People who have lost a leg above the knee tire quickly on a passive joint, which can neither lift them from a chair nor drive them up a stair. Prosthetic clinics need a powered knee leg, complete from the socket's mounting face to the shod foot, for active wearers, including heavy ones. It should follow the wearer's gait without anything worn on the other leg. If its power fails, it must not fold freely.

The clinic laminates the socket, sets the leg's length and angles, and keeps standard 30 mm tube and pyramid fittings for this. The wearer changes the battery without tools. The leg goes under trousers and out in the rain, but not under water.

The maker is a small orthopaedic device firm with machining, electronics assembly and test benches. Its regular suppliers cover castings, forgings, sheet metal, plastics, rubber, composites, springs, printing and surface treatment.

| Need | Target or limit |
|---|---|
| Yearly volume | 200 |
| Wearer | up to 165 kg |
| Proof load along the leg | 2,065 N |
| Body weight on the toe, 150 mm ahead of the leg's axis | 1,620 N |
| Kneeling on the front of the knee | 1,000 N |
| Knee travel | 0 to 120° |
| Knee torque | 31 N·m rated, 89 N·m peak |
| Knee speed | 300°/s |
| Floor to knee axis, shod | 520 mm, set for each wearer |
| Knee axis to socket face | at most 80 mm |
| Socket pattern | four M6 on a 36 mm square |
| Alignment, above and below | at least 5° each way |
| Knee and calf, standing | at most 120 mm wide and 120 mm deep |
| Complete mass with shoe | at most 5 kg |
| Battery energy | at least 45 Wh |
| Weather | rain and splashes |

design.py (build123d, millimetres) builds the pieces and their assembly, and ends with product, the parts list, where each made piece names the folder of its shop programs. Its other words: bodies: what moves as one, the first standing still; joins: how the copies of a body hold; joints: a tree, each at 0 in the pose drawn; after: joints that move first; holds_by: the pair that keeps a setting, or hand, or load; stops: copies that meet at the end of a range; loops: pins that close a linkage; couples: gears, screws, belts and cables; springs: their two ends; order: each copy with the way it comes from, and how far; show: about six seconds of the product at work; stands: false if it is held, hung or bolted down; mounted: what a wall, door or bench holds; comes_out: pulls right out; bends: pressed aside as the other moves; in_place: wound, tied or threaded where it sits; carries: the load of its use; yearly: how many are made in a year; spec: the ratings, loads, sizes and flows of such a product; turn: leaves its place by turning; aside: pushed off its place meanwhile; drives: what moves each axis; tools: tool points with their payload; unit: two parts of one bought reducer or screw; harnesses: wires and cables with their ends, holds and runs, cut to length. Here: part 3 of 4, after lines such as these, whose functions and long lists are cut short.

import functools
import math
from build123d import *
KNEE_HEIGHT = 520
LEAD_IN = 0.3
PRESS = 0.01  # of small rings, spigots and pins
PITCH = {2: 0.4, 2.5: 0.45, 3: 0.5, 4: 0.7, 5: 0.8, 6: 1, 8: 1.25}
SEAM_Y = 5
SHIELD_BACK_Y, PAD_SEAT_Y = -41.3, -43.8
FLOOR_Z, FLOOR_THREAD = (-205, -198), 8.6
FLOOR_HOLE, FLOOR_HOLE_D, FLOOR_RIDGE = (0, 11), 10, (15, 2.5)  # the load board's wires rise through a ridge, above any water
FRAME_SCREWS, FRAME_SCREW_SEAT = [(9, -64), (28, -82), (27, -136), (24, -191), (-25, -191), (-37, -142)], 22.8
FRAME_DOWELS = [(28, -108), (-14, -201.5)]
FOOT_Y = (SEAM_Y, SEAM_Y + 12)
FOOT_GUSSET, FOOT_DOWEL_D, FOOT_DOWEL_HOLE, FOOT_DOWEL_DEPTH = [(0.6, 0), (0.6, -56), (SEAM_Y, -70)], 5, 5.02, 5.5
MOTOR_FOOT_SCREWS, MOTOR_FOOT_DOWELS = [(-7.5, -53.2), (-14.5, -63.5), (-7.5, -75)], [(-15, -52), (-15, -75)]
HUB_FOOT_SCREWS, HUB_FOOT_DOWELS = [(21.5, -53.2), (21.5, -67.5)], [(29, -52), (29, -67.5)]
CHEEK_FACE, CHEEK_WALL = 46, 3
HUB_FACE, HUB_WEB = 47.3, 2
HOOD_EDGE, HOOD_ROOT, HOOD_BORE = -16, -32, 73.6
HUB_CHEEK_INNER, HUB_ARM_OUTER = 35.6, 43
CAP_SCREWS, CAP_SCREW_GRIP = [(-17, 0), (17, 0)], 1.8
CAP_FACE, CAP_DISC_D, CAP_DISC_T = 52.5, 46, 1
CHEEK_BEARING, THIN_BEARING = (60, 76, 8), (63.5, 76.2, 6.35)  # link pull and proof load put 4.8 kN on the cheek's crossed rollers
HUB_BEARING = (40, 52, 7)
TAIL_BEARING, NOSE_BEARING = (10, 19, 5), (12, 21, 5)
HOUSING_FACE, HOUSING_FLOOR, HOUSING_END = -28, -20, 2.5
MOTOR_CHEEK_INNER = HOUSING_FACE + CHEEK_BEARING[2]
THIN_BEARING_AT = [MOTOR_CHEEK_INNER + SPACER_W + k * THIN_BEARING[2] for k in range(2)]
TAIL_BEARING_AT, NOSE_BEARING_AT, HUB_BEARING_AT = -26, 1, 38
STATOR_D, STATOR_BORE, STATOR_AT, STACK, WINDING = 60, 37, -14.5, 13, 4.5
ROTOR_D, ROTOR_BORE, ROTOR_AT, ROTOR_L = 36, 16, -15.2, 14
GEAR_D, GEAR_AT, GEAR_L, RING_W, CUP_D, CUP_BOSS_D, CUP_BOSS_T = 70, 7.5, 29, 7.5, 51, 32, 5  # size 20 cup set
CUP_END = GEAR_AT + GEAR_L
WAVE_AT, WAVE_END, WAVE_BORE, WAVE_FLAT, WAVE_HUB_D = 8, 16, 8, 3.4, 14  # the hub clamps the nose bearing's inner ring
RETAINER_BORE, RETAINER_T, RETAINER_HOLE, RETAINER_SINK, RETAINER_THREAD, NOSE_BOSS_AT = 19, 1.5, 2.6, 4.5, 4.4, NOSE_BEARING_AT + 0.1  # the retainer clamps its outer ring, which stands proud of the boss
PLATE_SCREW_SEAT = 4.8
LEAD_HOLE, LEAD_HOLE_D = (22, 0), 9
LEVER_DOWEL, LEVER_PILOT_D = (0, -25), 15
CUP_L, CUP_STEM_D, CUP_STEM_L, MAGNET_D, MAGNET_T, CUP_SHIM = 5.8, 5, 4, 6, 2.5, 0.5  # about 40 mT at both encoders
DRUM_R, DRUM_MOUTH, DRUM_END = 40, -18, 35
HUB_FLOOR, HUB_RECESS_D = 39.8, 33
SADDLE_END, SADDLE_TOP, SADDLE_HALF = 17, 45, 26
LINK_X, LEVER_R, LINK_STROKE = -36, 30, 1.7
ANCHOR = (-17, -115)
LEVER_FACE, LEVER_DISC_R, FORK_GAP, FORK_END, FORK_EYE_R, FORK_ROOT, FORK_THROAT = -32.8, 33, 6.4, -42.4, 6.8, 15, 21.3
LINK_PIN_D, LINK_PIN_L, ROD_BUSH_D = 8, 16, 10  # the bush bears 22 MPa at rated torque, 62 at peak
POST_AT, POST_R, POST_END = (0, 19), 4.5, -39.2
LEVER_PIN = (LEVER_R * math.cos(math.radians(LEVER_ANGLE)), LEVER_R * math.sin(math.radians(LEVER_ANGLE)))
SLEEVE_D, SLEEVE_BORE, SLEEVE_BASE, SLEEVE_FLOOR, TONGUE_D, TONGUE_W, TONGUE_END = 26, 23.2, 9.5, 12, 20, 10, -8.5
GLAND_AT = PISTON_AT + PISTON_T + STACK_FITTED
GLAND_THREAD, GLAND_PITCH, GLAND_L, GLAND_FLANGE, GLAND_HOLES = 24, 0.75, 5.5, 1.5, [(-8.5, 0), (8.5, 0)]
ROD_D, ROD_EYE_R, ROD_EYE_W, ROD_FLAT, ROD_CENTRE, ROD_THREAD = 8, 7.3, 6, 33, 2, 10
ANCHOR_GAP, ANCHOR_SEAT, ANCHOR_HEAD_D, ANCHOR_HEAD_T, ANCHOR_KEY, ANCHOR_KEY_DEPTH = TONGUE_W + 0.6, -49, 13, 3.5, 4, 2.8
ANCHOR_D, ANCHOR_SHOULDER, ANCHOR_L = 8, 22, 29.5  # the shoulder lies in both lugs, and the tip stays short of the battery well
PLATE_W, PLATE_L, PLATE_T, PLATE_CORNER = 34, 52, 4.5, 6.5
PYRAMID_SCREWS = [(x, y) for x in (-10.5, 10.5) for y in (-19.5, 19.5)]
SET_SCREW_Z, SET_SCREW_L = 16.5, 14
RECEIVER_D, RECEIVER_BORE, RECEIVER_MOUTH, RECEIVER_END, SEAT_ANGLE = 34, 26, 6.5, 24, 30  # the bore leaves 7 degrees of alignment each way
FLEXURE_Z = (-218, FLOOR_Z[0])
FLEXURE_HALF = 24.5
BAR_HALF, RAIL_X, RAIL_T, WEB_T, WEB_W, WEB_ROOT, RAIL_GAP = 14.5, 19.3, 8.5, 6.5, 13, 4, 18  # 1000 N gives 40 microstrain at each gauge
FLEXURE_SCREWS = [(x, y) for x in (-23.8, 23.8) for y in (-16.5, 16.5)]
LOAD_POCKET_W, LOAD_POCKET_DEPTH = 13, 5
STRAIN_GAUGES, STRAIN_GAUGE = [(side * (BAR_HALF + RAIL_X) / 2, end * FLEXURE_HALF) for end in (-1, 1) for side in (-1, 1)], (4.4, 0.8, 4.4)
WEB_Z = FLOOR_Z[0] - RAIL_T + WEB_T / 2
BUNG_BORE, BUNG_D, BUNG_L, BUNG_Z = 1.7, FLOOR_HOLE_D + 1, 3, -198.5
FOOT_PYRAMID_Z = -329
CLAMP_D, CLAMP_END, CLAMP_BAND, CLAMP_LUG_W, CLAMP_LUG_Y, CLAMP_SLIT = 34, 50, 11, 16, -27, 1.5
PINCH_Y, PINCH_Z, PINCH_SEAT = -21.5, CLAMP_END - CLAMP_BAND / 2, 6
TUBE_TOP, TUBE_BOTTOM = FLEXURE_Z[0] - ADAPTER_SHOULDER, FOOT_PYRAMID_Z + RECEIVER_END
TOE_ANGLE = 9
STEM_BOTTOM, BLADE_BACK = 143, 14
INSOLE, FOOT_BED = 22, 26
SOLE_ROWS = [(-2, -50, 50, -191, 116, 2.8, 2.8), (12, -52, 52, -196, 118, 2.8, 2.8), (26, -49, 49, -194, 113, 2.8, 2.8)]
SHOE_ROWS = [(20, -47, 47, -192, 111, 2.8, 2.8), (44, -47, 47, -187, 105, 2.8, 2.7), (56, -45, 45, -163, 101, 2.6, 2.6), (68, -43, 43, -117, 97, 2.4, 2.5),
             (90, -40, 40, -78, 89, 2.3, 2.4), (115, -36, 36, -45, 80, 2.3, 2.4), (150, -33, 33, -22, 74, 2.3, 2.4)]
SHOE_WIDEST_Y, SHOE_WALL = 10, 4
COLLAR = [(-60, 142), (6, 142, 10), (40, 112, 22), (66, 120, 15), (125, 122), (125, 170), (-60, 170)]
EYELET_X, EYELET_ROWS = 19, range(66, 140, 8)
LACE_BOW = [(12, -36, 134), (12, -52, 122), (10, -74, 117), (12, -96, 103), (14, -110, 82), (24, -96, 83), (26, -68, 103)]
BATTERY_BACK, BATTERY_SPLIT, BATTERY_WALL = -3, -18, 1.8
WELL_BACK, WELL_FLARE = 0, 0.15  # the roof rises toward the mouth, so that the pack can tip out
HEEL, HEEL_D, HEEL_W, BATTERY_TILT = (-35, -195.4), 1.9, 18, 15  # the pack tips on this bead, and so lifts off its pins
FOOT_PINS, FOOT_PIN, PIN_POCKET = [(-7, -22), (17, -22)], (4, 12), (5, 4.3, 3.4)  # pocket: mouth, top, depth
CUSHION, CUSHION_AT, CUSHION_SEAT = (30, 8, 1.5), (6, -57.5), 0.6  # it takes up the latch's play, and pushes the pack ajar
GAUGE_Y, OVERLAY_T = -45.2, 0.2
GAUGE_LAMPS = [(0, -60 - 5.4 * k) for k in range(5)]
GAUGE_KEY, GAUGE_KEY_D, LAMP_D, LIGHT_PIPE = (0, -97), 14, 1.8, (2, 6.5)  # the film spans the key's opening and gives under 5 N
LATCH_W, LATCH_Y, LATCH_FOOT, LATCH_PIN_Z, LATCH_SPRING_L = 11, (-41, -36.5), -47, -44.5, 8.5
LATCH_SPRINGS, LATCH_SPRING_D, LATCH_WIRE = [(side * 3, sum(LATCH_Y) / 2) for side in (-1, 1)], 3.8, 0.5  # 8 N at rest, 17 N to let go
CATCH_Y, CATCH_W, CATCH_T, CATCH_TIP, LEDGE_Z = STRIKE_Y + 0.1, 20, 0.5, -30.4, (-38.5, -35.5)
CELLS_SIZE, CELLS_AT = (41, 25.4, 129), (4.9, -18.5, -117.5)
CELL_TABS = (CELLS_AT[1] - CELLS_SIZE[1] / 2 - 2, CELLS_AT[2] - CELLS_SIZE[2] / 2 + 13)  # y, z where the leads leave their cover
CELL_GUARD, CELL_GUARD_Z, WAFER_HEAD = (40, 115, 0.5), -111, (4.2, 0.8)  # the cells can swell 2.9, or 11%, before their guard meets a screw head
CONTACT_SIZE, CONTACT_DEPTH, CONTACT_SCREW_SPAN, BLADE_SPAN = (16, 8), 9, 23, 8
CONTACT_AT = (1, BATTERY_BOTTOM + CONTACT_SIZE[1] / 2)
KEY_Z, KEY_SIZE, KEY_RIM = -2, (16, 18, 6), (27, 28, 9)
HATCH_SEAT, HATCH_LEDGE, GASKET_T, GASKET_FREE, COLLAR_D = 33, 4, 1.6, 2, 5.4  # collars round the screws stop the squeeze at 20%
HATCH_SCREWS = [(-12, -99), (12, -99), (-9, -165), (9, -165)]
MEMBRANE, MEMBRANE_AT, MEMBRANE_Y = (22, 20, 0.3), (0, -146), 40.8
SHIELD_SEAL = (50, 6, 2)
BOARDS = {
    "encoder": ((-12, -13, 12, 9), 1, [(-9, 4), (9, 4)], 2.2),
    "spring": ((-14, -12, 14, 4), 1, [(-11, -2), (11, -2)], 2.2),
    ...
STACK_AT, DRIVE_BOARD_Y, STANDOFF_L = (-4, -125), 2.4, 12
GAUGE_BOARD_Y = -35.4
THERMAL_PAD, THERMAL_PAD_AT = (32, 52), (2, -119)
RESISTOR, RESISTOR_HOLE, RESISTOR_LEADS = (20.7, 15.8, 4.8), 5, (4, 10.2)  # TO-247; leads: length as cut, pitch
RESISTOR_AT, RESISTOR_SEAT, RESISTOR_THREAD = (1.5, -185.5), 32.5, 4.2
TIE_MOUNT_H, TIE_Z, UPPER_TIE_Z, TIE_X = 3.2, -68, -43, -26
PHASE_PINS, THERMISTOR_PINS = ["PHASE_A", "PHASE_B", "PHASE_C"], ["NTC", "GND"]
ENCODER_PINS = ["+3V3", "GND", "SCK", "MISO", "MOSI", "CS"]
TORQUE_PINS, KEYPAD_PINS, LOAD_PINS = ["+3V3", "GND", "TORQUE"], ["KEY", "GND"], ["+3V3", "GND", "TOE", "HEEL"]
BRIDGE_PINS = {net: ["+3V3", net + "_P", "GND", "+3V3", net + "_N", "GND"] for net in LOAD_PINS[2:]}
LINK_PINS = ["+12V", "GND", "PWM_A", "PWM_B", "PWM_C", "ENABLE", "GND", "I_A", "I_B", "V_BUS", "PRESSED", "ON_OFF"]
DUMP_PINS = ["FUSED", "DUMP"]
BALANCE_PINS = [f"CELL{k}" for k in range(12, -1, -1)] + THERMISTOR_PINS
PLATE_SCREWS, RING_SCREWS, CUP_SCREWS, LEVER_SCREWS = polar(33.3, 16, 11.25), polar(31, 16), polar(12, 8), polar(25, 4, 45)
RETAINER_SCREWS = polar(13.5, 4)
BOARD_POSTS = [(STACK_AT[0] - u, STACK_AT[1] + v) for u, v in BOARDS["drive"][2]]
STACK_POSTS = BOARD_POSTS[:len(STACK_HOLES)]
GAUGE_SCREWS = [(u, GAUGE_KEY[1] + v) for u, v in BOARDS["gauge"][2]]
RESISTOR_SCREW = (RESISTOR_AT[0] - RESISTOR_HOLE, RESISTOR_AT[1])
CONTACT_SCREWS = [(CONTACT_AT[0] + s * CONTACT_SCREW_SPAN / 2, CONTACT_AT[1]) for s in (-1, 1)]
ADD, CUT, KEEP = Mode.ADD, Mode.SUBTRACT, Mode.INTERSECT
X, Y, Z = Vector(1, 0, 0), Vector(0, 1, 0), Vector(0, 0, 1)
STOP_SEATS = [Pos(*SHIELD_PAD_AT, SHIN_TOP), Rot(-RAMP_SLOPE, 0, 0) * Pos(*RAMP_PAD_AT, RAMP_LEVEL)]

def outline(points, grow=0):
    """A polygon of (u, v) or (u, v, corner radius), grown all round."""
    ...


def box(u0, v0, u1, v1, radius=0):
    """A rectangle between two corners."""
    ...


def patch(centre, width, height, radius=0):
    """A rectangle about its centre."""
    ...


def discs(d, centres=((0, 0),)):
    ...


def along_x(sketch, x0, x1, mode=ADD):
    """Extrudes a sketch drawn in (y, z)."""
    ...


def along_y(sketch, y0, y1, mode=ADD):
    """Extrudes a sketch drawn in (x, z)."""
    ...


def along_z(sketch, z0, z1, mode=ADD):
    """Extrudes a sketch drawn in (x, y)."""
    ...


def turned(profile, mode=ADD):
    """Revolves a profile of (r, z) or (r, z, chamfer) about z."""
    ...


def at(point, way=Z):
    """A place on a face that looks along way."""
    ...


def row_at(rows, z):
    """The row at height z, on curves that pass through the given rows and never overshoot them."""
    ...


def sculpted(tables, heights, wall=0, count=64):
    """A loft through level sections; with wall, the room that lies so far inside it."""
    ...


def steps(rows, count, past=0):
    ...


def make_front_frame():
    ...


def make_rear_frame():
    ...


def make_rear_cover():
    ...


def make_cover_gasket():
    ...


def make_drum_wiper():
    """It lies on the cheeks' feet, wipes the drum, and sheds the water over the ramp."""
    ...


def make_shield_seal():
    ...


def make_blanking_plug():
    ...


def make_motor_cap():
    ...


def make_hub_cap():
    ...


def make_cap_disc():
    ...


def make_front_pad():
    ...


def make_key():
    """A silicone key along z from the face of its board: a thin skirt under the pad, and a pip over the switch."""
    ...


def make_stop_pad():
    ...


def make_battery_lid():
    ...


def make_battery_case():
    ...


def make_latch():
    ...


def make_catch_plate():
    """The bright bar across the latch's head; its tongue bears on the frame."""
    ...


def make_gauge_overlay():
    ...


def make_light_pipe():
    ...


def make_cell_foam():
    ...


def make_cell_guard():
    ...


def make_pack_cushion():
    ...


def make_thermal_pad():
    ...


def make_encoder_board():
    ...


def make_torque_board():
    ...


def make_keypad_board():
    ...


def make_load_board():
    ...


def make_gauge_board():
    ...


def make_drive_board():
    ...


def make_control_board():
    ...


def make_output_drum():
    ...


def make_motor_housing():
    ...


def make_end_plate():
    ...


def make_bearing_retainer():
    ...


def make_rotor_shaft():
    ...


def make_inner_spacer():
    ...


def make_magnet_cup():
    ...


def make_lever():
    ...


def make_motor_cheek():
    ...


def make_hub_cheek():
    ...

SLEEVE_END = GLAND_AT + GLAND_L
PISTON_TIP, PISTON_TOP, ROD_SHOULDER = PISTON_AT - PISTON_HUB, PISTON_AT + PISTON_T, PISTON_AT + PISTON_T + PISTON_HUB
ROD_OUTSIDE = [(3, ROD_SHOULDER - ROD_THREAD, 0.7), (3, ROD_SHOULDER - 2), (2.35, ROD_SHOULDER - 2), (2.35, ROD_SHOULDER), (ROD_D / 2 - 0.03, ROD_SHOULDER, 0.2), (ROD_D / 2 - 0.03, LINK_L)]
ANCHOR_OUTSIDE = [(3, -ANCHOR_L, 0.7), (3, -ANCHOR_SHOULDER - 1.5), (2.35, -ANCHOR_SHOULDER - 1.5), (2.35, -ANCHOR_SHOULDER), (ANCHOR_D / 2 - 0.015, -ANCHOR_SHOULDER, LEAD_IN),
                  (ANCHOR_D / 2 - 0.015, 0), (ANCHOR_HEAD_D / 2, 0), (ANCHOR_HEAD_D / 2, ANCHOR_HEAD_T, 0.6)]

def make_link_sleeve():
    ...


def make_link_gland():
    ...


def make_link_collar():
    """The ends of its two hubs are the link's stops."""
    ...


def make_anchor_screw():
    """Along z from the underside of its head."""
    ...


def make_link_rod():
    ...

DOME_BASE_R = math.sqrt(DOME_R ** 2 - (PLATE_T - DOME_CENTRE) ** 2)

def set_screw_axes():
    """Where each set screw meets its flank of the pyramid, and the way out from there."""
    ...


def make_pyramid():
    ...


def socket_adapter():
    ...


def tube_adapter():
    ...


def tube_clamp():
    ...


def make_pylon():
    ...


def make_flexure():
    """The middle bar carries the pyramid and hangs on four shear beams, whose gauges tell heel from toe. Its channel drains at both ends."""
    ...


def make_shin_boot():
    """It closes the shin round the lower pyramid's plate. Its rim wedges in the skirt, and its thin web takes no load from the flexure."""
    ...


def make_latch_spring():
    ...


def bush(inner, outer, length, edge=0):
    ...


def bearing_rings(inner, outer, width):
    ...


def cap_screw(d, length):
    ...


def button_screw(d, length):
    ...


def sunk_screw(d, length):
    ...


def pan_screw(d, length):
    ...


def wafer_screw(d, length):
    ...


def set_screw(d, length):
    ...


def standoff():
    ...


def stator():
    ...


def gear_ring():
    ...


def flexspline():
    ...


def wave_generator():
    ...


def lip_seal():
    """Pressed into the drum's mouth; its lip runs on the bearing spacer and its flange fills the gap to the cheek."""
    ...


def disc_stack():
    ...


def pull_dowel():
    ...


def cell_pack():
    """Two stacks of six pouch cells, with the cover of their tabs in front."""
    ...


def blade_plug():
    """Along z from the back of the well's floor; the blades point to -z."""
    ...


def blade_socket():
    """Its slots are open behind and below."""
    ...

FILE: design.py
def brake_resistor():
    """From the middle of its cooling face, with its leads toward +x."""
    length, width, height = RESISTOR
    with BuildPart() as resistor:
        along_z(patch((0, 0), length, width, 0.5), 0, height)
        along_z(discs(3.6, [(-RESISTOR_HOLE, 0)]), 0, height, CUT)
        for side in (-1, 1):
            along_x(patch((side * RESISTOR_LEADS[1] / 2, height / 2), 1.5, 0.8), length / 2, length / 2 + RESISTOR_LEADS[0])
    return resistor.part


def cable_bush():
    floor = HOUSING_FLOOR - HOUSING_FACE
    with BuildPart() as sleeve:
        turned([(2.8, -5.5, 0.8), (5.7, -5.5, 0.8), (5.7, 0), (LEAD_HOLE_D / 2, 0), (LEAD_HOLE_D / 2, floor, LEAD_IN), (2.8, floor, 0.8)])
    return sleeve.part


def tie_mount():
    with BuildPart() as mount:
        along_z(patch((0, 0), 9.5, 9.5, 1), 0, 1)
        along_z(patch((0, 0), 3.5, 6), 1, TIE_MOUNT_H)
        along_x(box(-1.5, 1, 1.5, 2.3), -3, 3, CUT)
    return mount.part


def foot_adapter():
    """The foot's own pyramid and stem, from the floor."""
    base = KNEE_HEIGHT + FOOT_PYRAMID_Z
    with BuildPart() as adapter:
        add(Pos(0, 0, base) * make_pyramid())
        along_z(discs(2 * DOME_BASE_R), base + PLATE_T, base + 30, KEEP)
        turned([(0, STEM_BOTTOM), (12, STEM_BOTTOM, 2), (15, base - 14), (RECEIVER_D / 2, base - 4), (RECEIVER_D / 2, base + PLATE_T), (0, base + PLATE_T)])
        along_z(Rot(0, 0, TOE_ANGLE) * box(-14, 4, 14, BLADE_BACK, 2), STEM_BOTTOM, base - 4)
        along_z(Rot(0, 0, TOE_ANGLE) * box(-20, BLADE_BACK, 20, 30), 0, base - 4, CUT)
    return adapter.part


def carbon_foot():
    """A J-shaped keel bolted behind the stem, and a heel leaf."""
    top = KNEE_HEIGHT + FOOT_PYRAMID_Z - 4
    with BuildPart() as foot:
        with BuildSketch(Plane.YZ):
            with BuildLine():
                Polyline((BLADE_BACK, 135), (BLADE_BACK, top), (BLADE_BACK + 9, top), (BLADE_BACK + 9, 135))
                Spline((BLADE_BACK + 9, 135), (36, 92), (22, 52), (-40, 34), (-110, 28), (-160, 30), tangents=[(0, -1), (-1, 0.1)])
                Line((-160, 30), (-160, 33))
                Spline((BLADE_BACK, 135), (27, 92), (16, 59), (-40, 40), (-110, 31.5), (-160, 33), tangents=[(0, -1), (-1, 0.1)])
            make_face()
            with BuildLine():
                Spline((-75, 32), (-20, 33), (30, 35), (80, FOOT_BED + 4))
                Polyline((80, FOOT_BED + 4), (80, FOOT_BED), (72, FOOT_BED))
                Spline((72, FOOT_BED), (30, 30), (-20, 28), (-60, FOOT_BED))
                Polyline((-60, FOOT_BED), (-75, FOOT_BED), (-75, 32))
            make_face()
        extrude(amount=22, both=True)
        along_z(box(-1, -170, 1, -80), 0, 50, CUT)  # split toe
    return foot.part


@functools.cache
def last(wall=0):
    return sculpted([(SHOE_ROWS, SHOE_WIDEST_Y)], steps(SHOE_ROWS, 12, wall / 4), wall, 32)


def foot_shell():
    with BuildPart() as shell:
        along_x(outline([(-174, INSOLE, 5), (102, INSOLE, 8), (78, 85), (-32, 85), (-105, 53, 60), (-174, 41, 8)]), -40, 40)
        along_z(outline([(-36, -174, 32), (36, -174, 32), (31, 100, 29), (-31, 100, 29)]), 0, 90, KEEP)
        along_y(outline([(-38, 0), (38, 0), (36, 50), (24, 90), (-24, 90), (-36, 50)]), -200, 120, KEEP)
        add(last(SHOE_WALL), mode=KEEP)
        along_x(outline([(-162, FOOT_BED), (82, FOOT_BED), (64, 90), (-20, 90), (-105, 47), (-162, 36)]), -22.2, 22.2, CUT)
    return shell.part


def shoe_sole():
    with BuildPart() as sole:
        add(sculpted([(SOLE_ROWS, SHOE_WIDEST_Y)], steps(SOLE_ROWS, 3), 0, 32))
        along_x(outline([(-215, 16), (-125, 0, 200), (95, 0, 60), (130, 8), (130, INSOLE), (-215, INSOLE)]), -70, 70, KEEP)
        for y in range(-100, 90, 18):  # tread
            along_x(box(y, -1, y + 4, 3), -70, 70, CUT)
    return sole.part


def eyelet(z, side):
    """A lace's way through the upper, beside the instep."""
    x0, x1, front, rear, n, _ = row_at(SHOE_ROWS, z)
    return Vector(side * EYELET_X, SHOE_WIDEST_Y + (front - SHOE_WIDEST_Y) * (1 - (EYELET_X / x1) ** n) ** (1 / n), z)

def shoe_upper():
    with BuildPart() as upper:
        add(last())
        add(last(SHOE_WALL), mode=CUT)
        along_x(outline(COLLAR), -70, 70, CUT)
        along_z(box(-70, -220, 70, 140), 0, INSOLE, CUT)
    return upper.part


def shoe_lace():
    """One lace, crossed over the instep, with the loop of its bow."""
    def over(z):
        return Vector(0, row_at(SHOE_ROWS, z)[2] - 2, z + 2.5)

    way = []
    for k, (z, above) in enumerate(zip(EYELET_ROWS, EYELET_ROWS[1:])):
        side = (-1) ** k
        way += [eyelet(z - 2, side) + Vector(side, -1, 2), eyelet(z + 2, side) + Vector(side, -1, 2), over((z + above) / 2)]
    way += [Vector(p) for p in LACE_BOW]
    with BuildPart() as lace:
        with BuildLine() as path:
            Spline(*way)
        with BuildSketch(Plane(path.line @ 0, z_dir=path.line % 0)):
            Circle(2)
        sweep()
    return lace.part


# ---------------------------------------------------------------- assembly

KNEE = Pos(0, 0, KNEE_HEIGHT)
AXIS = KNEE * Location(Plane.YZ)
FLIP = Rot(0, 180, 0)
LINK_WAY = Vector(0, LEVER_PIN[0] - ANCHOR[0], LEVER_PIN[1] - ANCHOR[1]).normalized()
LINK = KNEE * Location(Plane((LINK_X, *ANCHOR), x_dir=X, z_dir=LINK_WAY))
UPPER, LOWER, ANKLE = KNEE * Pos(0, 0, SADDLE_TOP), KNEE * Pos(0, 0, FLEXURE_Z[0]) * FLIP, KNEE * Pos(0, 0, FOOT_PYRAMID_Z)
FOOT = Rot(0, 0, TOE_ANGLE)
PACK_WAY = (-Y).rotate(Axis.X, -BATTERY_TILT)  # the tipped pack leaves forward and upward
LOAD_BOARD_Z = FLOOR_Z[0] - LOAD_POCKET_DEPTH
CONTROL_BOARD_Y = DRIVE_BOARD_Y + BOARDS["drive"][1] + STANDOFF_L


def station(x, u=0, v=0):
    return AXIS * Pos(u, v, x)


def facing_front(y, x=0, z=0):
    return KNEE * Location(Plane((x, y, z), x_dir=X, z_dir=-Y))


def facing_rear(y, x=0, z=0):
    return KNEE * Location(Plane((x, y, z), x_dir=-X, z_dir=Y))


MAGNET_CUPS = [station(TAIL_BEARING_AT) * FLIP, station(POST_END, *POST_AT) * FLIP, station(HUB_FLOOR + CUP_SHIM)]
SMALL_BOARDS = [("encoder", station(LEVER_FACE) * FLIP), ("encoder", station(HUB_FACE)), ("spring", station(-CHEEK_FACE, *POST_AT) * FLIP),
                ("keypad", facing_front(PAD_SEAT_Y, 0, KEY_Z)), ("load", KNEE * Pos(0, 0, LOAD_BOARD_Z))]

if __name__ == "__main__":
    cheek_inner, cheek_outer = bearing_rings(*CHEEK_BEARING)
    thin_inner, thin_outer = bearing_rings(*THIN_BEARING)
    hub_inner, hub_outer = bearing_rings(*HUB_BEARING)
    tail_inner, tail_outer = bearing_rings(*TAIL_BEARING)
    nose_inner, nose_outer = bearing_rings(*NOSE_BEARING)
    pyramid, magnet_cup, cap_disc, stop_pad = make_pyramid(), make_magnet_cup(), make_cap_disc(), make_stop_pad()
    encoder_board, light_pipe, magnet, dowel = make_encoder_board(), make_light_pipe(), bush(0, MAGNET_D, MAGNET_T, 0.2), bush(0, 3, 10, LEAD_IN)
    sunk_m5, grub_m8, foot_m5, flexure_m5, frame_m4, cup_m5 = sunk_screw(5, 12), set_screw(8, SET_SCREW_L), cap_screw(5, 18), cap_screw(5, 16), cap_screw(4, 25), cap_screw(5, 8)
    ring_m3, plate_m25, cover_m3, pan_m25, pan_m2, tapping = cap_screw(3, 12), cap_screw(2.5, 6), button_screw(3, 8), pan_screw(2.5, 5), pan_screw(2, 3), wafer_screw(2.2, 6.5)
    assembly = Compound(children=[
        AXIS * make_output_drum(),  # Output drum-1
        *[place * pyramid for place in (UPPER, LOWER)],  # Pyramid
        *[place * Pos(x, y, PLATE_T) * sunk_m5 for place in (UPPER, LOWER) for x, y in PYRAMID_SCREWS],  # Pyramid screw
        UPPER * socket_adapter(),  # Socket adapter-1
        *[place * at(tip + way * SET_SCREW_L, way) * grub_m8 for place in (UPPER, LOWER, ANKLE) for tip, way in set_screw_axes()],  # Alignment screw
        AXIS * flexspline(),  # Flexspline-1
        *[station(HUB_FLOOR, *p) * cup_m5 for p in CUP_SCREWS],  # Flexspline screw
        station(DRUM_MOUTH) * lip_seal(),  # Lip seal-1
        *[station(x) * thin_inner for x in THIN_BEARING_AT],  # Thin bearing inner
        *[station(x) * thin_outer for x in THIN_BEARING_AT],  # Thin bearing outer
        station(MOTOR_CHEEK_INNER) * make_inner_spacer(),  # Inner spacer-1
        station(HOUSING_FACE) * cheek_inner,  # Cheek bearing inner-1
        station(HOUSING_FACE) * cheek_outer,  # Cheek bearing outer-1
        station(HUB_BEARING_AT) * hub_inner,  # Hub bearing inner-1
        station(HUB_BEARING_AT) * hub_outer,  # Hub bearing outer-1
        AXIS * make_motor_housing(),  # Motor housing-1
        station(STATOR_AT) * stator(),  # Stator-1
        station(HOUSING_FACE, *LEAD_HOLE) * cable_bush(),  # Cable bush-1
        AXIS * make_end_plate(),  # End plate-1
        *[station(PLATE_SCREW_SEAT, *p) * plate_m25 for p in PLATE_SCREWS],  # End plate screw
        station(GEAR_AT) * gear_ring(),  # Circular spline-1
        *[station(GEAR_AT + RING_W, *p) * ring_m3 for p in RING_SCREWS],  # Spline screw
        AXIS * make_rotor_shaft(),  # Rotor shaft-1
        station(ROTOR_AT) * bush(ROTOR_BORE, ROTOR_D, ROTOR_L, LEAD_IN),  # Rotor-1
        station(TAIL_BEARING_AT) * tail_inner,  # Tail bearing inner-1
        station(TAIL_BEARING_AT) * tail_outer,  # Tail bearing outer-1
        station(TAIL_BEARING_AT - 1) * bush(16.2, TAIL_BEARING[1] - 0.2, 1),  # Wave washer-1
        station(NOSE_BEARING_AT) * nose_inner,  # Nose bearing inner-1
        station(NOSE_BEARING_AT) * nose_outer,  # Nose bearing outer-1
        station(NOSE_BEARING_AT) * FLIP * make_bearing_retainer(),  # Bearing retainer-1
        *[station(NOSE_BEARING_AT - RETAINER_T, *p) * FLIP * sunk_screw(2, 5) for p in RETAINER_SCREWS],  # Retainer screw
        AXIS * wave_generator(),  # Wave generator-1
        station(WAVE_END) * bush(4.3, 9, 0.8),  # Shaft washer-1
        station(WAVE_END + 0.8) * button_screw(4, 8),  # Shaft screw-1
        *[place * magnet_cup for place in MAGNET_CUPS],  # Magnet cup
        *[place * Pos(0, 0, CUP_L - 2) * magnet for place in MAGNET_CUPS],  # Magnet
        station(HUB_FLOOR) * bush(CUP_STEM_D + 0.1, 10, CUP_SHIM),  # Cup shim-1
        AXIS * make_lever(),  # Lever-1
        *[station(LEVER_FACE, *p) * FLIP * sunk_m5 for p in LEVER_SCREWS],  # Lever screw
        station(HOUSING_FACE - 4, *LEVER_DOWEL) * dowel,  # Dowel-1
        *[facing_rear(SEAM_Y - 5, *p) * dowel for p in FRAME_DOWELS],  # Dowel
        *[facing_rear(SEAM_Y - FOOT_DOWEL_DEPTH, *p) * bush(0, FOOT_DOWEL_D, 12, LEAD_IN) for p in MOTOR_FOOT_DOWELS + HUB_FOOT_DOWELS],  # Cheek dowel
        station(HOUSING_FACE - LINK_PIN_L, *LEVER_PIN) * pull_dowel(),  # Link pin-1
        station(LINK_X - ROD_EYE_W / 2, *LEVER_PIN) * bush(LINK_PIN_D + 0.04, ROD_BUSH_D + 2 * PRESS, ROD_EYE_W, 0.2),  # Rod bush-1
        LINK * make_link_rod(),  # Link rod-1
        LINK * make_link_collar(),  # Link collar-1
        LINK * make_link_sleeve(),  # Link sleeve-1
        LINK * make_link_gland(),  # Link gland-1
        *[LINK * Pos(0, 0, z) * disc_stack() for z in (SLEEVE_FLOOR, PISTON_TOP)],  # Disc spring stack
        station(LINK_X - TONGUE_W / 2, *ANCHOR) * bush(8.03, 10, TONGUE_W, 0.2),  # Anchor bush-1
        station(ANCHOR_SEAT, *ANCHOR) * FLIP * make_anchor_screw(),  # Anchor screw-1
        AXIS * make_motor_cheek(),  # Motor cheek-1
        AXIS * make_hub_cheek(),  # Hub cheek-1
        *[facing_rear(FOOT_Y[1], *p) * foot_m5 for p in MOTOR_FOOT_SCREWS + HUB_FOOT_SCREWS],  # Cheek screw
        KNEE * make_front_frame(),  # Front frame-1
        KNEE * make_rear_frame(),  # Rear frame-1
        *[facing_rear(FRAME_SCREW_SEAT, *p) * frame_m4 for p in FRAME_SCREWS],  # Frame screw
        KNEE * make_rear_cover(),  # Rear cover-1
        facing_rear(MEMBRANE_Y - MEMBRANE[2] / 2, *MEMBRANE_AT) * Box(*MEMBRANE),  # Sound membrane-1
        facing_rear(HATCH_SEAT) * make_cover_gasket(),  # Cover gasket-1
        *[facing_rear(HATCH_SEAT + GASKET_T + 3, *p) * cover_m3 for p in HATCH_SCREWS],  # Cover screw
        facing_front(RESISTOR_SEAT, *RESISTOR_AT) * brake_resistor(),  # Brake resistor-1
        facing_front(RESISTOR_SEAT - RESISTOR[2], *RESISTOR_SCREW) * cover_m3,  # Resistor screw-1
        KNEE * make_drum_wiper(),  # Drum wiper-1
        facing_rear(SHIELD_BACK_Y, DRUM_MOUTH + SHIELD_SEAL[0] / 2) * make_shield_seal(),  # Shield seal-1
        KNEE * make_blanking_plug(),  # Blanking plug-1
        AXIS * make_motor_cap(),  # Motor cap-1
        AXIS * make_hub_cap(),  # Hub cap-1
        *[AXIS * turn * Pos(0, 0, CAP_FACE - CAP_DISC_T) * cap_disc for turn in (FLIP, Rot())],  # Cap disc
        *[AXIS * turn * Pos(*p, seat + CAP_SCREW_GRIP) * pan_screw(2.5, 4) for turn, seat in ((FLIP, CHEEK_FACE), (Rot(), HUB_FACE)) for p in CAP_SCREWS],  # Cap screw
        KNEE * make_front_pad(),  # Front pad-1
        facing_front(PAD_SEAT_Y - BOARDS["keypad"][1], 0, KEY_Z) * make_key(),  # Key-1
        *[KNEE * seat * stop_pad for seat in STOP_SEATS],  # Stop pad
        *[place * encoder_board for _, place in SMALL_BOARDS[:2]],  # Encoder board
        SMALL_BOARDS[2][1] * make_torque_board(),  # Torque board-1
        SMALL_BOARDS[3][1] * make_keypad_board(),  # Keypad board-1
        SMALL_BOARDS[4][1] * make_load_board(),  # Load board-1
        *[place * Pos(*p, BOARDS[name][1]) * pan_m2 for name, place in SMALL_BOARDS for p in BOARDS[name][2]],  # Sensor screw
        facing_rear(WELL_BACK, *THERMAL_PAD_AT) * make_thermal_pad(),  # Thermal pad-1
        facing_rear(DRIVE_BOARD_Y, *STACK_AT) * make_drive_board(),  # Drive board-1
        *[facing_rear(CONTROL_BOARD_Y - STANDOFF_L, *p) * standoff() for p in STACK_POSTS],  # Standoff
        facing_rear(CONTROL_BOARD_Y, *STACK_AT) * make_control_board(),  # Control board-1
        *[facing_rear(CONTROL_BOARD_Y + BOARDS["control"][1], *p) * pan_m25 for p in STACK_POSTS],  # Board screw
        facing_rear(CONTROL_BOARD_Y - STANDOFF_L, *BOARD_POSTS[-1]) * pan_m25,  # Board screw-5
        *[place * tie_mount() for place in (*[station(HOOD_ROOT, sum(FOOT_Y) / 2, z) * FLIP for z in (TIE_Z, UPPER_TIE_Z)], facing_rear(FOOT_Y[1], TIE_X, TIE_Z))],  # Tie mount
        facing_rear(WELL_BACK, *CONTACT_AT) * blade_plug(),  # Blade plug-1
        *[facing_rear(WELL_BACK + 2.5, *p) * pan_m25 for p in CONTACT_SCREWS],  # Contact screw
        KNEE * make_battery_lid(),  # Battery lid-1
        KNEE * make_battery_case(),  # Battery case-1
        KNEE * Pos(*CELLS_AT) * cell_pack(),  # Cell pack-1
        facing_front(BATTERY_BACK - BATTERY_WALL, CELLS_AT[0], CELLS_AT[2]) * make_cell_foam(),  # Cell foam-1
        facing_front(CELLS_AT[1] - CELLS_SIZE[1] / 2, CELLS_AT[0], CELL_GUARD_Z) * make_cell_guard(),  # Cell guard-1
        facing_rear(BATTERY_BACK, *CONTACT_AT) * blade_socket(),  # Blade socket-1
        facing_front(GAUGE_BOARD_Y, *GAUGE_KEY) * make_gauge_board(),  # Gauge board-1
        *[facing_rear(GAUGE_BOARD_Y, *p) * tapping for p in GAUGE_SCREWS],  # Gauge screw
        facing_front(GAUGE_Y) * make_gauge_overlay(),  # Gauge overlay-1
        facing_rear(BATTERY_BACK - CUSHION_SEAT, *CUSHION_AT) * make_pack_cushion(),  # Pack cushion-1
        *[KNEE * Pos(*p, FLOOR_Z[0]) * bush(0, *FOOT_PIN, 0.5) for p in FOOT_PINS],  # Pack pin
        *[facing_rear(GAUGE_Y, *p) * light_pipe for p in GAUGE_LAMPS],  # Light pipe
        KNEE * make_latch(),  # Latch-1
        facing_front(CATCH_Y + CATCH_T) * make_catch_plate(),  # Catch plate-1
        *[KNEE * Pos(*p, LATCH_FOOT - LATCH_SPRING_L) * make_latch_spring() for p in LATCH_SPRINGS],  # Latch spring
        facing_rear(LATCH_Y[1] - 2.5, 0, LATCH_PIN_Z) * bush(0, 2, 6, 0.2),  # Latch pin-1
        KNEE * Pos(0, 0, FLEXURE_Z[0]) * make_flexure(),  # Flexure-1
        *[KNEE * Pos(x, y + math.copysign(STRAIN_GAUGE[1] / 2, y), WEB_Z) * Box(*STRAIN_GAUGE) for x, y in STRAIN_GAUGES],  # Strain gauge
        *[KNEE * Pos(x, y, FLOOR_Z[0] - RAIL_T) * FLIP * flexure_m5 for x, y in FLEXURE_SCREWS],  # Flexure screw
        KNEE * Pos(*FLOOR_HOLE, BUNG_Z) * bush(BUNG_BORE, BUNG_D, BUNG_L, 0.6),  # Floor bung-1
        KNEE * make_shin_boot(),  # Shin boot-1
        LOWER * tube_adapter(),  # Tube adapter-1
        KNEE * Pos(0, 0, TUBE_BOTTOM) * make_pylon(),  # Pylon-1
        ANKLE * tube_clamp(),  # Tube clamp-1
        ANKLE * at((PINCH_SEAT, PINCH_Y, PINCH_Z), X) * cap_screw(5, 14),  # Pinch screw-1
        Pos() * foot_adapter(),  # Foot adapter-1
        FOOT * carbon_foot(),  # Carbon foot-1
        FOOT * foot_shell(),  # Foot shell-1
        FOOT * shoe_sole(),  # Shoe sole-1
        FOOT * shoe_upper(),  # Shoe upper-1
        FOOT * shoe_lace(),  # Shoe lace-1
    ])


def made(folder, material, finish, **more):
    return {"folder": folder, "material": material, "finish": finish, **more}


def bought(name, material, finish, grams, **more):
    return {"bought": name, "material": material, "finish": finish, "grams": grams, **more}


def thread(male, d, start, end, pitch=None):
    return {"male": male, "d": d, "pitch": pitch or PITCH[d], "from": list(start), "to": list(end)}


def receiver(name, grams, *threads):
    """A catalogue fitting of the modular prosthetic system."""
    return bought(f"{name} with pyramid receiver, Ti-6Al-4V, tested to ISO 10328 for 166 kg", "titanium", "titanium", grams,
                  threads=[*(thread(False, 8, tip + way * 13, tip + way * 5.3) for tip, way in set_screw_axes()), *threads])


def copies(piece, first, last):
    return [f"{piece}-{k}" for k in range(first, last + 1)]


def spot(x, y, z):
    """A point given from the knee axis."""
    return [x, y, z + KNEE_HEIGHT]


def on_link(length):
    return list((LINK * Pos(0, 0, length)).position)


def put(names, way=None, travel=30):
    return {"put": [names] if isinstance(names, str) else names, **({"from": list(way), "travel": travel} if way else {})}


def rings(bearing, k=1):
    return [f"{bearing} bearing inner-{k}", f"{bearing} bearing outer-{k}"]


MOTOR = "frameless brushless motor 60 x 13 (TBM2G-06013 class), 48 V, 0.1 Nm/A, 0.56 Nm rated, 1.6 Nm peak, 4200 rpm, with thermistor"
REDUCER = "strain wave reducer component set, size 20, high torque cup, 80:1 (CSG-20-80), 44 Nm rated, 96 Nm repeated peak, 165 Nm momentary"
ROLLER = "slim sealed crossed roller bearing 60 x 76 x 8 (CRBS 608 V UU), radial clearance 0.025, 11.7 kN static"
THIN = "thin-section sealed four-point ball bearing 63.5 x 76.2 x 6.35 (JA025XP0)"
HUB = "sealed ball bearing 6808-2RS C3, 40 x 52 x 7"
FOOT_UNIT = "carbon leaf foot, size 28, with pyramid and foot shell"
SHOE = "high sports shoe, size 45"
ALLOY, SILVER, DARK = "aluminium 7075-T6", "#b4b7bc paint", "#2e2e34 plastic"
ALONG = {"at": spot(0, 0, 0), "axis": [1, 0, 0]}

DOWN = [0, 0, -1]
COLOURS = {"+3V3": "red", "+12V": "red", "GND": "black"}
SIGNAL_COLOURS = ["white", "yellow", "green", "blue", "orange", "violet", "grey", "brown"]


def socket(board, ref, **more):
    return {"board": board, "ref": ref, **more}


def terminal(copy, by, point, out, row, pitch):
    return {"on": copy, "by": by, "at": spot(*point), "out": list(out), "row": list(row), "pitch": pitch}


def stuck(copy, point, along=DOWN, by="tape"):
    return {"by": by, "on": copy, "at": spot(*point), "along": list(along)}


def tied(mount, *point):
    return {"tie": f"Tie mount-{mount}", "at": spot(*point), "along": DOWN}


def run(*via, **more):
    return {"via": [spot(*v) if isinstance(v, tuple) else v for v in via], **more}


def signals(nets, start, end, first=1, select="CS", size="AWG30 PTFE"):
    """Fine wires from pin to pin, which land from pin first onward."""
    return [[f"CS>{select}" if net == "CS" else net, f"{start}.{k + 1}", f"{end}.{k + first}", f"{size} {COLOURS.get(net, SIGNAL_COLOURS[k % 8])}", 0.15 if net in COLOURS else 0.01]
            for k, net in enumerate(nets)]


# Rails: 44.4 V, 5.6 A (10 A fuse, and the controller's limit) from the cells through the gauge board's switch and the blades to the drive board;
#   12 V, 1 A from its converter to the gate drivers and, by the link, to the control board; 3.3 V, 2 A from that board's converter to all sensors.
# Motor (5.6 A, 16 A peak): the drive board's bridge, by the motor harness, which also takes its thermistor to the control board.
# Brake resistor (5.5 A in pulses, 30 J a stair, 2 A slow fuse): the drive board's chopper, when the pack takes no charge.
# Rotor encoder and torque sensor: actuator sensor harness. Joint encoder, load board, key: a harness each, to the control board.
# Strain gauges: toe and heel bridge, soldered to the load board; their zero is taken anew in every swing.
# The key's line goes on by the link to the power switch, unless the processor blocks it; that switch shuts the 12 V rail and all behind it.
#   Without that rail a normally-on transistor shorts the phases and damps the knee; there is no holding brake.
HARNESSES = [
    {"name": "Motor", "after": "Board screw-4",
     "ends": {"coils": terminal("Stator-1", "lead", (STATOR_AT - WINDING, LEAD_HOLE[0], 0), -X, Y, 1.6), "bridge": socket("Drive board-1", "J2", fitted_in_place=True), "heat": socket("Control board-1", "J3")},
     "holds": {"tie": tied(1, HOOD_ROOT - TIE_MOUNT_H - 2.3, sum(FOOT_Y) / 2, TIE_Z)},
     "runs": [run("coils", 92, (-34, 22, 0), (-41, 22, -9), (-42, 16, -44), "tie"), run("tie", 46, (-46, 7, -92), "bridge"), run("tie", 55, (-39, 15, -100), "heat", cover="twisted")],
     "wires": [*[[net, f"coils.{k}", f"bridge.{k}", f"AWG20 silicone {colour}", 5.6] for k, (net, colour) in enumerate(zip(PHASE_PINS, ("red", "yellow", "blue")), 1)],
               *[[net, f"coils.{k + 3}", f"heat.{k}", "AWG30 silicone white", 0.01] for k, net in enumerate(THERMISTOR_PINS, 1)]]},
    {"name": "Actuator sensors", "after": "Board screw-4",
     "ends": {"rotor": socket("Encoder board-1", "J1"), "torque": socket("Torque board-1", "J1"), "control": socket("Control board-1", "J2")},
     "holds": {"cheek": tied(2, HOOD_ROOT - TIE_MOUNT_H - 1.7, sum(FOOT_Y) / 2, UPPER_TIE_Z), "tie": tied(3, TIE_X, FOOT_Y[1] + TIE_MOUNT_H + 1.7, TIE_Z)},
     "runs": [run("rotor", 33, (-38, 3, -30), "cheek"), run("torque", 55, (-44, 0, -10), (-40, 5, -28), "cheek"),
              run("cheek", 32, (-35, 19, -55.5), "tie", 38, (-36, 21, -86), "control")],
     "wires": signals(ENCODER_PINS, "rotor", "control", select="CS_ROTOR", size="AWG30 silicone") + signals(TORQUE_PINS, "torque", "control", 7, size="AWG30 silicone")},
    {"name": "Joint encoder", "after": "Board screw-4",
     "ends": {"joint": socket("Encoder board-2", "J1"), "control": socket("Control board-1", "J4")},
     "holds": {"arm": stuck("Hub cheek-1", (HUB_ARM_OUTER + 1.2, 9.5, -40)), "foot": stuck("Hub cheek-1", (31.5, FOOT_Y[1] + 1.2, -62))},
     "runs": [run("joint", 30, (49.2, 7, -27), "arm", 33, (42.5, 18.5, -49), "foot", 40, (25, 18.5, -73.8), (13, 18.5, -75), "control")],
     "wires": signals(ENCODER_PINS, "joint", "control", select="CS_JOINT")},
    {"name": "Key", "after": "Sensor screw-8",
     "ends": {"key": socket("Keypad board-1", "J1"), "control": socket("Control board-1", "J5", after="Board screw-4")},
     "holds": {"wall": stuck("Front frame-1", (0, SHIELD_BACK_Y - 1, -23), Y, "glue"), "well": stuck("Front frame-1", (0, -12, -43.3), (0, 1, -WELL_FLARE)), "back": stuck("Front frame-1", (0.5, WELL_BACK + 0.9, -58))},
     "runs": [run("key", 11, "wall", 39, (0, -34, -27), (0, -23, -39), "well", 26, (0, 1, -46), "back", 35, (0, 12, -72), "control")],
     "wires": signals(KEYPAD_PINS, "key", "control")},
    {"name": "Load", "after": "Sensor screw-10",
     "ends": {"load": socket("Load board-1", "J1"), "control": socket("Control board-1", "J6", after="Flexure screw-4")},
     "holds": {"floor": {"by": "Floor bung-1", "at": spot(*FLOOR_HOLE, BUNG_Z + BUNG_L / 2), "along": list(Z)}},
     "runs": [run("load", 8, "floor", 62, (0, 12, -190), (0, 23, -172), (0, 28, -158), "control")],
     "wires": signals(LOAD_PINS, "load", "control")},
    *[{"name": net.title() + " bridge", "after": "Sensor screw-10",  # the two half bridges are fed in opposite senses
       "ends": {"board": socket("Load board-1", ref),
                **{side: terminal(f"Strain gauge-{k + 1}", "lead", (x - math.copysign(STRAIN_GAUGE[0] / 2, x), y + math.copysign(0.7, y), WEB_Z + 1), X * -math.copysign(1, x), Z, 0.8)
                   for side, k in (("left", first), ("right", first + 1)) for x, y in [STRAIN_GAUGES[k]]}},
       "holds": {side + " dab": stuck("Flexure-1", (way * (BAR_HALF - 5), math.copysign(FLEXURE_HALF + 0.8, STRAIN_GAUGES[first][1]), WEB_Z + 1), X * -way, "glue") for side, way in (("left", -1), ("right", 1))},
       "runs": [run(side, 5, side + " dab", 16, "board") for side in ("left", "right")],
       "wires": [[name, end, f"board.{pin}", "AWG32 PTFE " + COLOURS.get(name, "white"), 0.01]
                 for pin, (name, end) in enumerate(zip(BRIDGE_PINS[net], ("left.1", "left.2", "left.3", "right.3", "right.2", "right.1")), 1)]}
      for net, ref, first in (("TOE", "J2", 0), ("HEEL", "J3", 2))],
    {"name": "Link", "after": "Board screw-4",
     "ends": {"drive": socket("Drive board-1", "J3"), "control": socket("Control board-1", "J1")},
     "runs": [run("drive", 22, "control")],
     "wires": signals(LINK_PINS, "drive", "control")},
    {"name": "Supply", "after": "Board screw-4",
     "ends": {"blades": terminal("Blade plug-1", "solder", (CONTACT_AT[0], WELL_BACK + 5, CONTACT_AT[1]), Y, X, BLADE_SPAN), "drive": socket("Drive board-1", "J1")},
     "holds": {"edge": stuck("Control board-1", (-17, CONTROL_BOARD_Y + 0.8, -166.2), Y)},  # clear of the brake resistor
     "runs": [run("blades", 42, (-4, 13, -186), (-13, 11, -172), "edge", 33, (-19, 31, -173), "drive")],
     "wires": [["VBAT", "blades.1", "drive.2", "AWG16 PTFE red", 5.6], ["GND", "blades.2", "drive.1", "AWG16 PTFE black", 5.6]]},
    {"name": "Brake resistor", "after": "Board screw-4",
     "ends": {"drive": socket("Drive board-1", "J4"),
              "resistor": terminal("Brake resistor-1", "solder", (RESISTOR_AT[0] + RESISTOR[0] / 2 + RESISTOR_LEADS[0], RESISTOR_SEAT - RESISTOR[2] / 2, RESISTOR_AT[1]), -Y, Z, RESISTOR_LEADS[1])},
     "runs": [run("drive", 72, (20, 24, -171), (27, 15, -169), (24, 11, -180), (15, 18, -186), "resistor")],
     "wires": [[net, f"drive.{k}", f"resistor.{k}", "AWG22 silicone " + colour, 2.5] for k, (net, colour) in enumerate(zip(DUMP_PINS, ("red", "white")), 1)]},
    {"name": "Balance lead", "after": "Gauge screw-4",  # long enough to be plugged in before the lid is shut
     "ends": {"cells": terminal("Cell pack-1", "lead", (-4.5, *CELL_TABS), Z, X, 0.8), "gauge": socket("Gauge board-1", "J1")},
     "runs": [run("cells", 62, (-11, -35, -162), (8, -37.5, -156), (-11, -36, -150), "gauge")],
     "wires": signals(BALANCE_PINS, "cells", "gauge")},
    {"name": "Cell leads", "after": "Gauge screw-4",
     "ends": {"cells": terminal("Cell pack-1", "lead", (10.5, *CELL_TABS), Z, X, 3), "gauge": socket("Gauge board-1", "J2", out=[0, 0.8, -0.6])},
     "runs": [run("cells", 44, (3, -35, -150), "gauge")],
     "wires": [["GND", "cells.1", "gauge.1", "AWG16 PTFE black", 5.6], ["B+", "cells.2", "gauge.2", "AWG16 PTFE red", 5.6]]},
    {"name": "Pack leads", "after": "Gauge screw-4",
     "ends": {"gauge": socket("Gauge board-1", "J3", out=[0, 0.8, -0.6]), "blades": terminal("Blade socket-1", "solder", (CONTACT_AT[0], BATTERY_BACK - CONTACT_DEPTH, CONTACT_AT[1] + 1.7), -Y, X, BLADE_SPAN)},
     "runs": [run("gauge", 86, (21, -35.5, -150), (21, -34.5, -170), (8, -31, -187), (1, -24, -190), "blades")],
     "wires": [["P+", "gauge.1", "blades.1", "AWG16 PTFE red", 5.6], ["P-", "gauge.2", "blades.2", "AWG16 PTFE black", 5.6]]},
]

product = {
    "name": "Powered prosthetic knee with pylon and foot",
    "yearly": 200,
    "pieces": {
        "Front frame": made("front_frame", "aluminium A356", SILVER),  # a bead of silicone seals the seam and the caps
        "Rear frame": made("rear_frame", "aluminium A356", SILVER),  # the foundry delivers both halves in temper T6
        "Output drum": made("output_drum", ALLOY, "aluminium"),
        "Motor cheek": made("motor_cheek", ALLOY, "aluminium"),
        "Hub cheek": made("hub_cheek", ALLOY, "aluminium"),
        "Motor housing": made("motor_housing", ALLOY, "aluminium"),
        "End plate": made("end_plate", ALLOY, "aluminium"),
        "Lever": made("lever", ALLOY, "aluminium"),
        "Flexure": made("flexure", ALLOY, "aluminium"),
        "Inner spacer": made("inner_spacer", "stainless steel 420", "stainless steel"),
        "Bearing retainer": made("bearing_retainer", "stainless steel 304", "stainless steel"),
        "Magnet cup": made("magnet_cup", "aluminium 6061-T6", "aluminium"),
        "Rotor shaft": made("rotor_shaft", "stainless steel 303", "stainless steel"),
        # Rod, collar, sleeve and anchor screw are cut from bar that is hardened and tempered to 30 HRC
        "Link rod": made("link_rod", "alloy steel 42CrMo4", "blackened steel", threads=[thread(True, 6, (0, 0, ROD_OUTSIDE[0][1]), (0, 0, ROD_OUTSIDE[1][1]))]),
        "Link collar": made("link_collar", "alloy steel 42CrMo4", "blackened steel", threads=[thread(False, 6, (0, 0, ROD_SHOULDER), (0, 0, ROD_SHOULDER - ROD_THREAD - 2))]),
        "Link sleeve": made("link_sleeve", "alloy steel 42CrMo4", "blackened steel", threads=[thread(False, GLAND_THREAD, (0, 0, GLAND_AT), (0, 0, SLEEVE_END), GLAND_PITCH)]),

        "Link gland": made("link_gland", "phosphor bronze", "bronze", threads=[thread(True, GLAND_THREAD, (0, 0, GLAND_AT), (0, 0, SLEEVE_END - 1.5), GLAND_PITCH)]),
        "Anchor screw": made("anchor_screw", "alloy steel 42CrMo4", "blackened steel", threads=[thread(True, 6, (0, 0, -ANCHOR_L), (0, 0, ANCHOR_OUTSIDE[1][1]))]),
        "Pyramid": made("pyramid", "titanium grade 5", "titanium"),  # Ti-6Al-4V, annealed
        "Pylon": made("pylon", "aluminium 7075-T6", "aluminium"),
        "Motor cap": made("motor_cap", "PA12", DARK),
        "Hub cap": made("hub_cap", "PA12", DARK),
        "Cap disc": made("cap_disc", "ABS", DARK),
        "Front pad": made("front_pad", "PA12", "#3a3c46 plastic"),
        "Key": made("key", "silicone", "#3a3c46 plastic"),
        "Rear cover": made("rear_cover", "PA12", DARK),
        "Cover gasket": made("cover_gasket", "silicone", "black rubber"),
        "Drum wiper": made("drum_wiper", "rubber EPDM", "black rubber"),
        "Shin boot": made("shin_boot", "rubber EPDM", "black rubber"),
        "Shield seal": made("shield_seal", "foam", "black rubber"),  # closed cells, with a slip film toward the drum
        "Blanking plug": made("blanking_plug", "PA12", "#8c8e92 plastic"),
        "Stop pad": made("stop_pad", "TPU", "black rubber"),  # 95 Shore A
        "Thermal pad": made("thermal_pad", "silicone", "#7fa6c8 plastic"),  # ceramic-filled gap pad
        "Battery lid": made("battery_lid", "PA12", DARK),
        "Battery case": made("battery_case", "PA12", DARK),
        "Latch": made("latch", "PA12", "#4a4a50 plastic"),
        "Catch plate": made("catch_plate", "stainless steel 304", "stainless steel"),
        "Latch spring": made("latch_spring", "stainless steel 304", "stainless steel"),
        "Gauge overlay": made("gauge_overlay", "PET", "#3c3c42 plastic"),
        "Light pipe": made("light_pipe", "acrylic", "clear"),
        "Cell foam": made("cell_foam", "foam", "dark grey plastic"),
        "Cell guard": made("cell_guard", "PC V0", "black plastic"),
        "Pack cushion": made("pack_cushion", "foam", "black rubber"),
        "Encoder board": made("encoder_board", "FR4", "green"),
        "Torque board": made("torque_board", "FR4", "green"),
        "Keypad board": made("keypad_board", "FR4", "green"),
        "Load board": made("load_board", "FR4", "green"),
        "Gauge board": made("gauge_board", "FR4", "green"),
        "Drive board": made("drive_board", "FR4", "green"),
        "Control board": made("control_board", "FR4", "green"),
        "Stator": bought(MOTOR, "steel", "copper", 200),
        "Rotor": bought(MOTOR, "steel", "blackened steel", 85),
        "Circular spline": bought(REDUCER, "steel", "blackened steel", 96),
        "Flexspline": bought(REDUCER, "steel", "steel", 40, threads=[thread(False, 5, (*p, CUP_END), (*p, CUP_END - CUP_BOSS_T)) for p in CUP_SCREWS]),
        "Wave generator": bought(REDUCER, "steel", "steel", 95),
        "Cheek bearing inner": bought(ROLLER, "steel", "steel", 36),
        "Cheek bearing outer": bought(ROLLER, "steel", "steel", 64),
        "Thin bearing inner": bought(THIN, "steel", "steel", 22),
        "Thin bearing outer": bought(THIN, "steel", "steel", 33),
        "Hub bearing inner": bought(HUB, "steel", "steel", 12),
        "Hub bearing outer": bought(HUB, "steel", "steel", 21),
        "Tail bearing inner": {"bought": "BEARING 6800"},
        "Tail bearing outer": {"bought": "BEARING 6800"},
        "Nose bearing inner": {"bought": "BEARING 6801"},
        "Nose bearing outer": {"bought": "BEARING 6801"},
        "Wave washer": bought("bearing preload wave washer 18.8 x 16.2, free height 1.8", "spring steel", "blackened steel", 0.2),
        "Lip seal": bought("flanged lip seal 67 x 76.2 x 4, NBR", "rubber NBR", "black rubber", 4),  # no stock size: a seal maker turns it to order
        "Disc spring stack": bought("stack of 18 disc springs 23 x 12.2 x 1.25, nine nested pairs in series, greased, free length 27.9, 1190 N/mm", "spring steel", "blackened steel", 53),
        "Rod bush": bought("solid bush ISO 4379 8 x 10 x 6, hard-drawn bronze CuSn8, greased", "bronze", "bronze", 1.5),
        "Anchor bush": bought("PTFE-lined bronze bush 8 x 10 x 10", "bronze", "bronze", 2),
        "Link pin": bought("hardened pull dowel ISO 8735 8 x 16, tapped M5", "steel", "steel", 5),
        "Standoff": bought("hexagon spacer M2.5 x 12, male-female", "brass", "brass", 1.7,
                           threads=[thread(True, 2.5, (0, 0, 0), (0, 0, -6)), thread(False, 2.5, (0, 0, STANDOFF_L), (0, 0, STANDOFF_L - 6))]),
        "Cell pack": bought("lithium polymer cell pack 12S, 44.4 V 1.2 Ah, 10C burst, with balance lead and thermistor", "lithium polymer", "aluminium", 300),
        "Blade plug": bought("blade battery connector, 2 poles, 60 V 20 A, panel plug", "PA6", "black plastic", 3),
        "Blade socket": bought("blade battery connector, 2 poles, 60 V 20 A, receptacle", "PA6", "black plastic", 3),
        "Brake resistor": bought("thick film power resistor TO-247, 10 ohm 100 W, isolated back", "ceramic", "black plastic", 4),
        "Strain gauge": bought("foil shear gauge, two 1000 ohm grids at 45 degrees as a half bridge, coated, with leads", "PET", "#c98a2e plastic", 0.1),
        "Cup shim": bought("shim ring DIN 988 5 x 10 x 0.5", "stainless steel 304", "stainless steel", 0.2),
        "Sound membrane": bought("self-adhesive waterproof acoustic membrane, 22 x 20", "fabric", "black plastic", 0.1),
        "Cable bush": bought("push-in rubber grommet for a 9 mm hole, bore 5.6", "rubber NBR", "black rubber", 0.6),
        "Floor bung": bought("slit rubber cable seal for a 10 mm hole, bore 1.7", "rubber EPDM", "black rubber", 0.3),
        "Tie mount": bought("self-adhesive cable tie mount 9.5 x 9.5", "PA6", "white plastic", 0.2),
        "Socket adapter": receiver("four-hole socket adapter", 75),
        "Tube adapter": receiver("bonded tube adapter 30 mm", 120),
        "Tube clamp": receiver("tube clamp adapter 30 mm", 75, thread(False, 5, (-CLAMP_SLIT / 2, PINCH_Y, PINCH_Z), (-CLAMP_LUG_W / 2, PINCH_Y, PINCH_Z))),
        "Foot adapter": bought(FOOT_UNIT, "titanium", "#b8979b paint", 130),
        "Carbon foot": bought(FOOT_UNIT, "carbon fibre", "black plastic", 260),
        "Foot shell": bought(FOOT_UNIT, "foam", "#d2a58c plastic", 220),
        "Shoe sole": bought(SHOE, "rubber", "black rubber", 260),
        "Shoe upper": bought(SHOE, "fabric", "black rubber", 140),
        "Shoe lace": bought(SHOE, "fabric", "#24242c plastic", 6),
        "Magnet": {"bought": "MAGNET 6x2.5"},  # magnetised across the diameter, the lever's along y
        "Pack pin": {"bought": "ISO2338 4x12"},
        "Dowel": {"bought": "ISO2338 3x10"},
        "Cheek dowel": {"bought": "ISO2338 5x12"},
        "Latch pin": {"bought": "ISO2338 2x6"},
        "Shaft washer": {"bought": "ISO7089 M4"},
        # Every metal thread, the gland's and the collar's too, is set with medium threadlocker
        "Shaft screw": {"bought": "ISO7380 M4x8"},
        "Cover screw": {"bought": "ISO7380 M3x8"},
        "Resistor screw": {"bought": "ISO7380 M3x8"},
        "Pyramid screw": {"bought": "ISO10642 M5x12"},
        "Lever screw": {"bought": "ISO10642 M5x12"},
        "Retainer screw": {"bought": "ISO10642 M2x5"},
        "Alignment screw": {"bought": "ISO4026 M8x14"},
        "Flexspline screw": {"bought": "ISO4762 M5x8"},
        "End plate screw": {"bought": "ISO4762 M2.5x6"},
        "Spline screw": {"bought": "ISO4762 M3x12"},
        "Cheek screw": {"bought": "ISO4762 M5x18"},
        "Frame screw": {"bought": "ISO4762 M4x25"},
        "Flexure screw": {"bought": "ISO4762 M5x16"},
        "Pinch screw": {"bought": "ISO4762 M5x14"},
        "Cap screw": {"bought": "ISO7045 M2.5x4"},
        "Board screw": {"bought": "ISO7045 M2.5x5"},
        "Contact screw": {"bought": "ISO7045 M2.5x5"},
        "Sensor screw": {"bought": "ISO7045 M2x3"},
        "Gauge screw": bought("wafer head thread-forming screw for plastics 2.2 x 6.5", "steel", "zinc steel", 0.2, threads=[thread(True, 2.2, (0, 0, 0), (0, 0, -6.5), -0.8)]),
    },
    "bodies": {
        "thigh": ["Output drum-1", "Pyramid-1", *copies("Pyramid screw", 1, 4), "Socket adapter-1", *copies("Alignment screw", 1, 4), "Flexspline-1", *copies("Flexspline screw", 1, 8),
                  "Lip seal-1", *copies("Thin bearing outer", 1, 2), "Hub bearing inner-1", "Cup shim-1", "Magnet cup-3", "Magnet-3"],
        "housing": ["Motor housing-1", "Stator-1", "Cable bush-1", "End plate-1", *copies("End plate screw", 1, 16), "Circular spline-1", *copies("Spline screw", 1, 16), *copies("Thin bearing inner", 1, 2),
                    "Inner spacer-1", "Cheek bearing inner-1", "Tail bearing outer-1", "Nose bearing outer-1", "Wave washer-1", "Lever-1", *copies("Lever screw", 1, 4), "Dowel-1", "Link pin-1",
                    "Bearing retainer-1", *copies("Retainer screw", 1, 4), "Magnet cup-2", "Magnet-2", "Encoder board-1", *copies("Sensor screw", 1, 2)],
        "rotor": ["Rotor shaft-1", "Rotor-1", "Tail bearing inner-1", "Nose bearing inner-1", "Wave generator-1", "Shaft washer-1", "Shaft screw-1", "Magnet cup-1", "Magnet-1"],
        "shin": ["Front frame-1", "Rear frame-1", *copies("Frame screw", 1, 6), *copies("Dowel", 2, 3), *copies("Cheek dowel", 1, 4), "Motor cheek-1", "Hub cheek-1", *copies("Cheek screw", 1, 5), "Cheek bearing outer-1",
                 "Hub bearing outer-1", "Anchor screw-1", "Rear cover-1", "Cover gasket-1", *copies("Cover screw", 1, 4), "Blanking plug-1", "Motor cap-1", "Hub cap-1",
                 *copies("Cap disc", 1, 2), *copies("Cap screw", 1, 4), "Front pad-1", "Key-1", *copies("Stop pad", 1, 2), "Encoder board-2", "Torque board-1",
                 "Keypad board-1", "Load board-1", *copies("Sensor screw", 3, 10), "Thermal pad-1", "Drive board-1", *copies("Standoff", 1, 4), "Control board-1",
                 *copies("Board screw", 1, 5), *copies("Tie mount", 1, 3), "Blade plug-1", *copies("Contact screw", 1, 2), "Flexure-1", *copies("Flexure screw", 1, 4), *copies("Strain gauge", 1, 4),
                 *copies("Pack pin", 1, 2), "Brake resistor-1", "Resistor screw-1", "Drum wiper-1", "Shield seal-1", "Sound membrane-1", "Floor bung-1", "Shin boot-1", "Pyramid-2",
                 *copies("Pyramid screw", 5, 8), "Tube adapter-1", "Pylon-1", "Tube clamp-1", "Pinch screw-1", *copies("Alignment screw", 5, 12), "Foot adapter-1", "Carbon foot-1",
                 "Foot shell-1", "Shoe sole-1", "Shoe upper-1", "Shoe lace-1"],
        "sleeve": ["Link sleeve-1", "Link gland-1", "Anchor bush-1", *copies("Disc spring stack", 1, 2)],
        "rod": ["Link rod-1", "Link collar-1", "Rod bush-1"],
        "battery": ["Battery lid-1", "Battery case-1", "Cell pack-1", "Cell foam-1", "Blade socket-1", "Gauge board-1", *copies("Gauge screw", 1, 4), "Gauge overlay-1", *copies("Light pipe", 1, 5),
                    "Cell guard-1", "Pack cushion-1", *copies("Latch spring", 1, 2), "Latch pin-1"],
        "latch": ["Latch-1", "Catch plate-1"],
    },
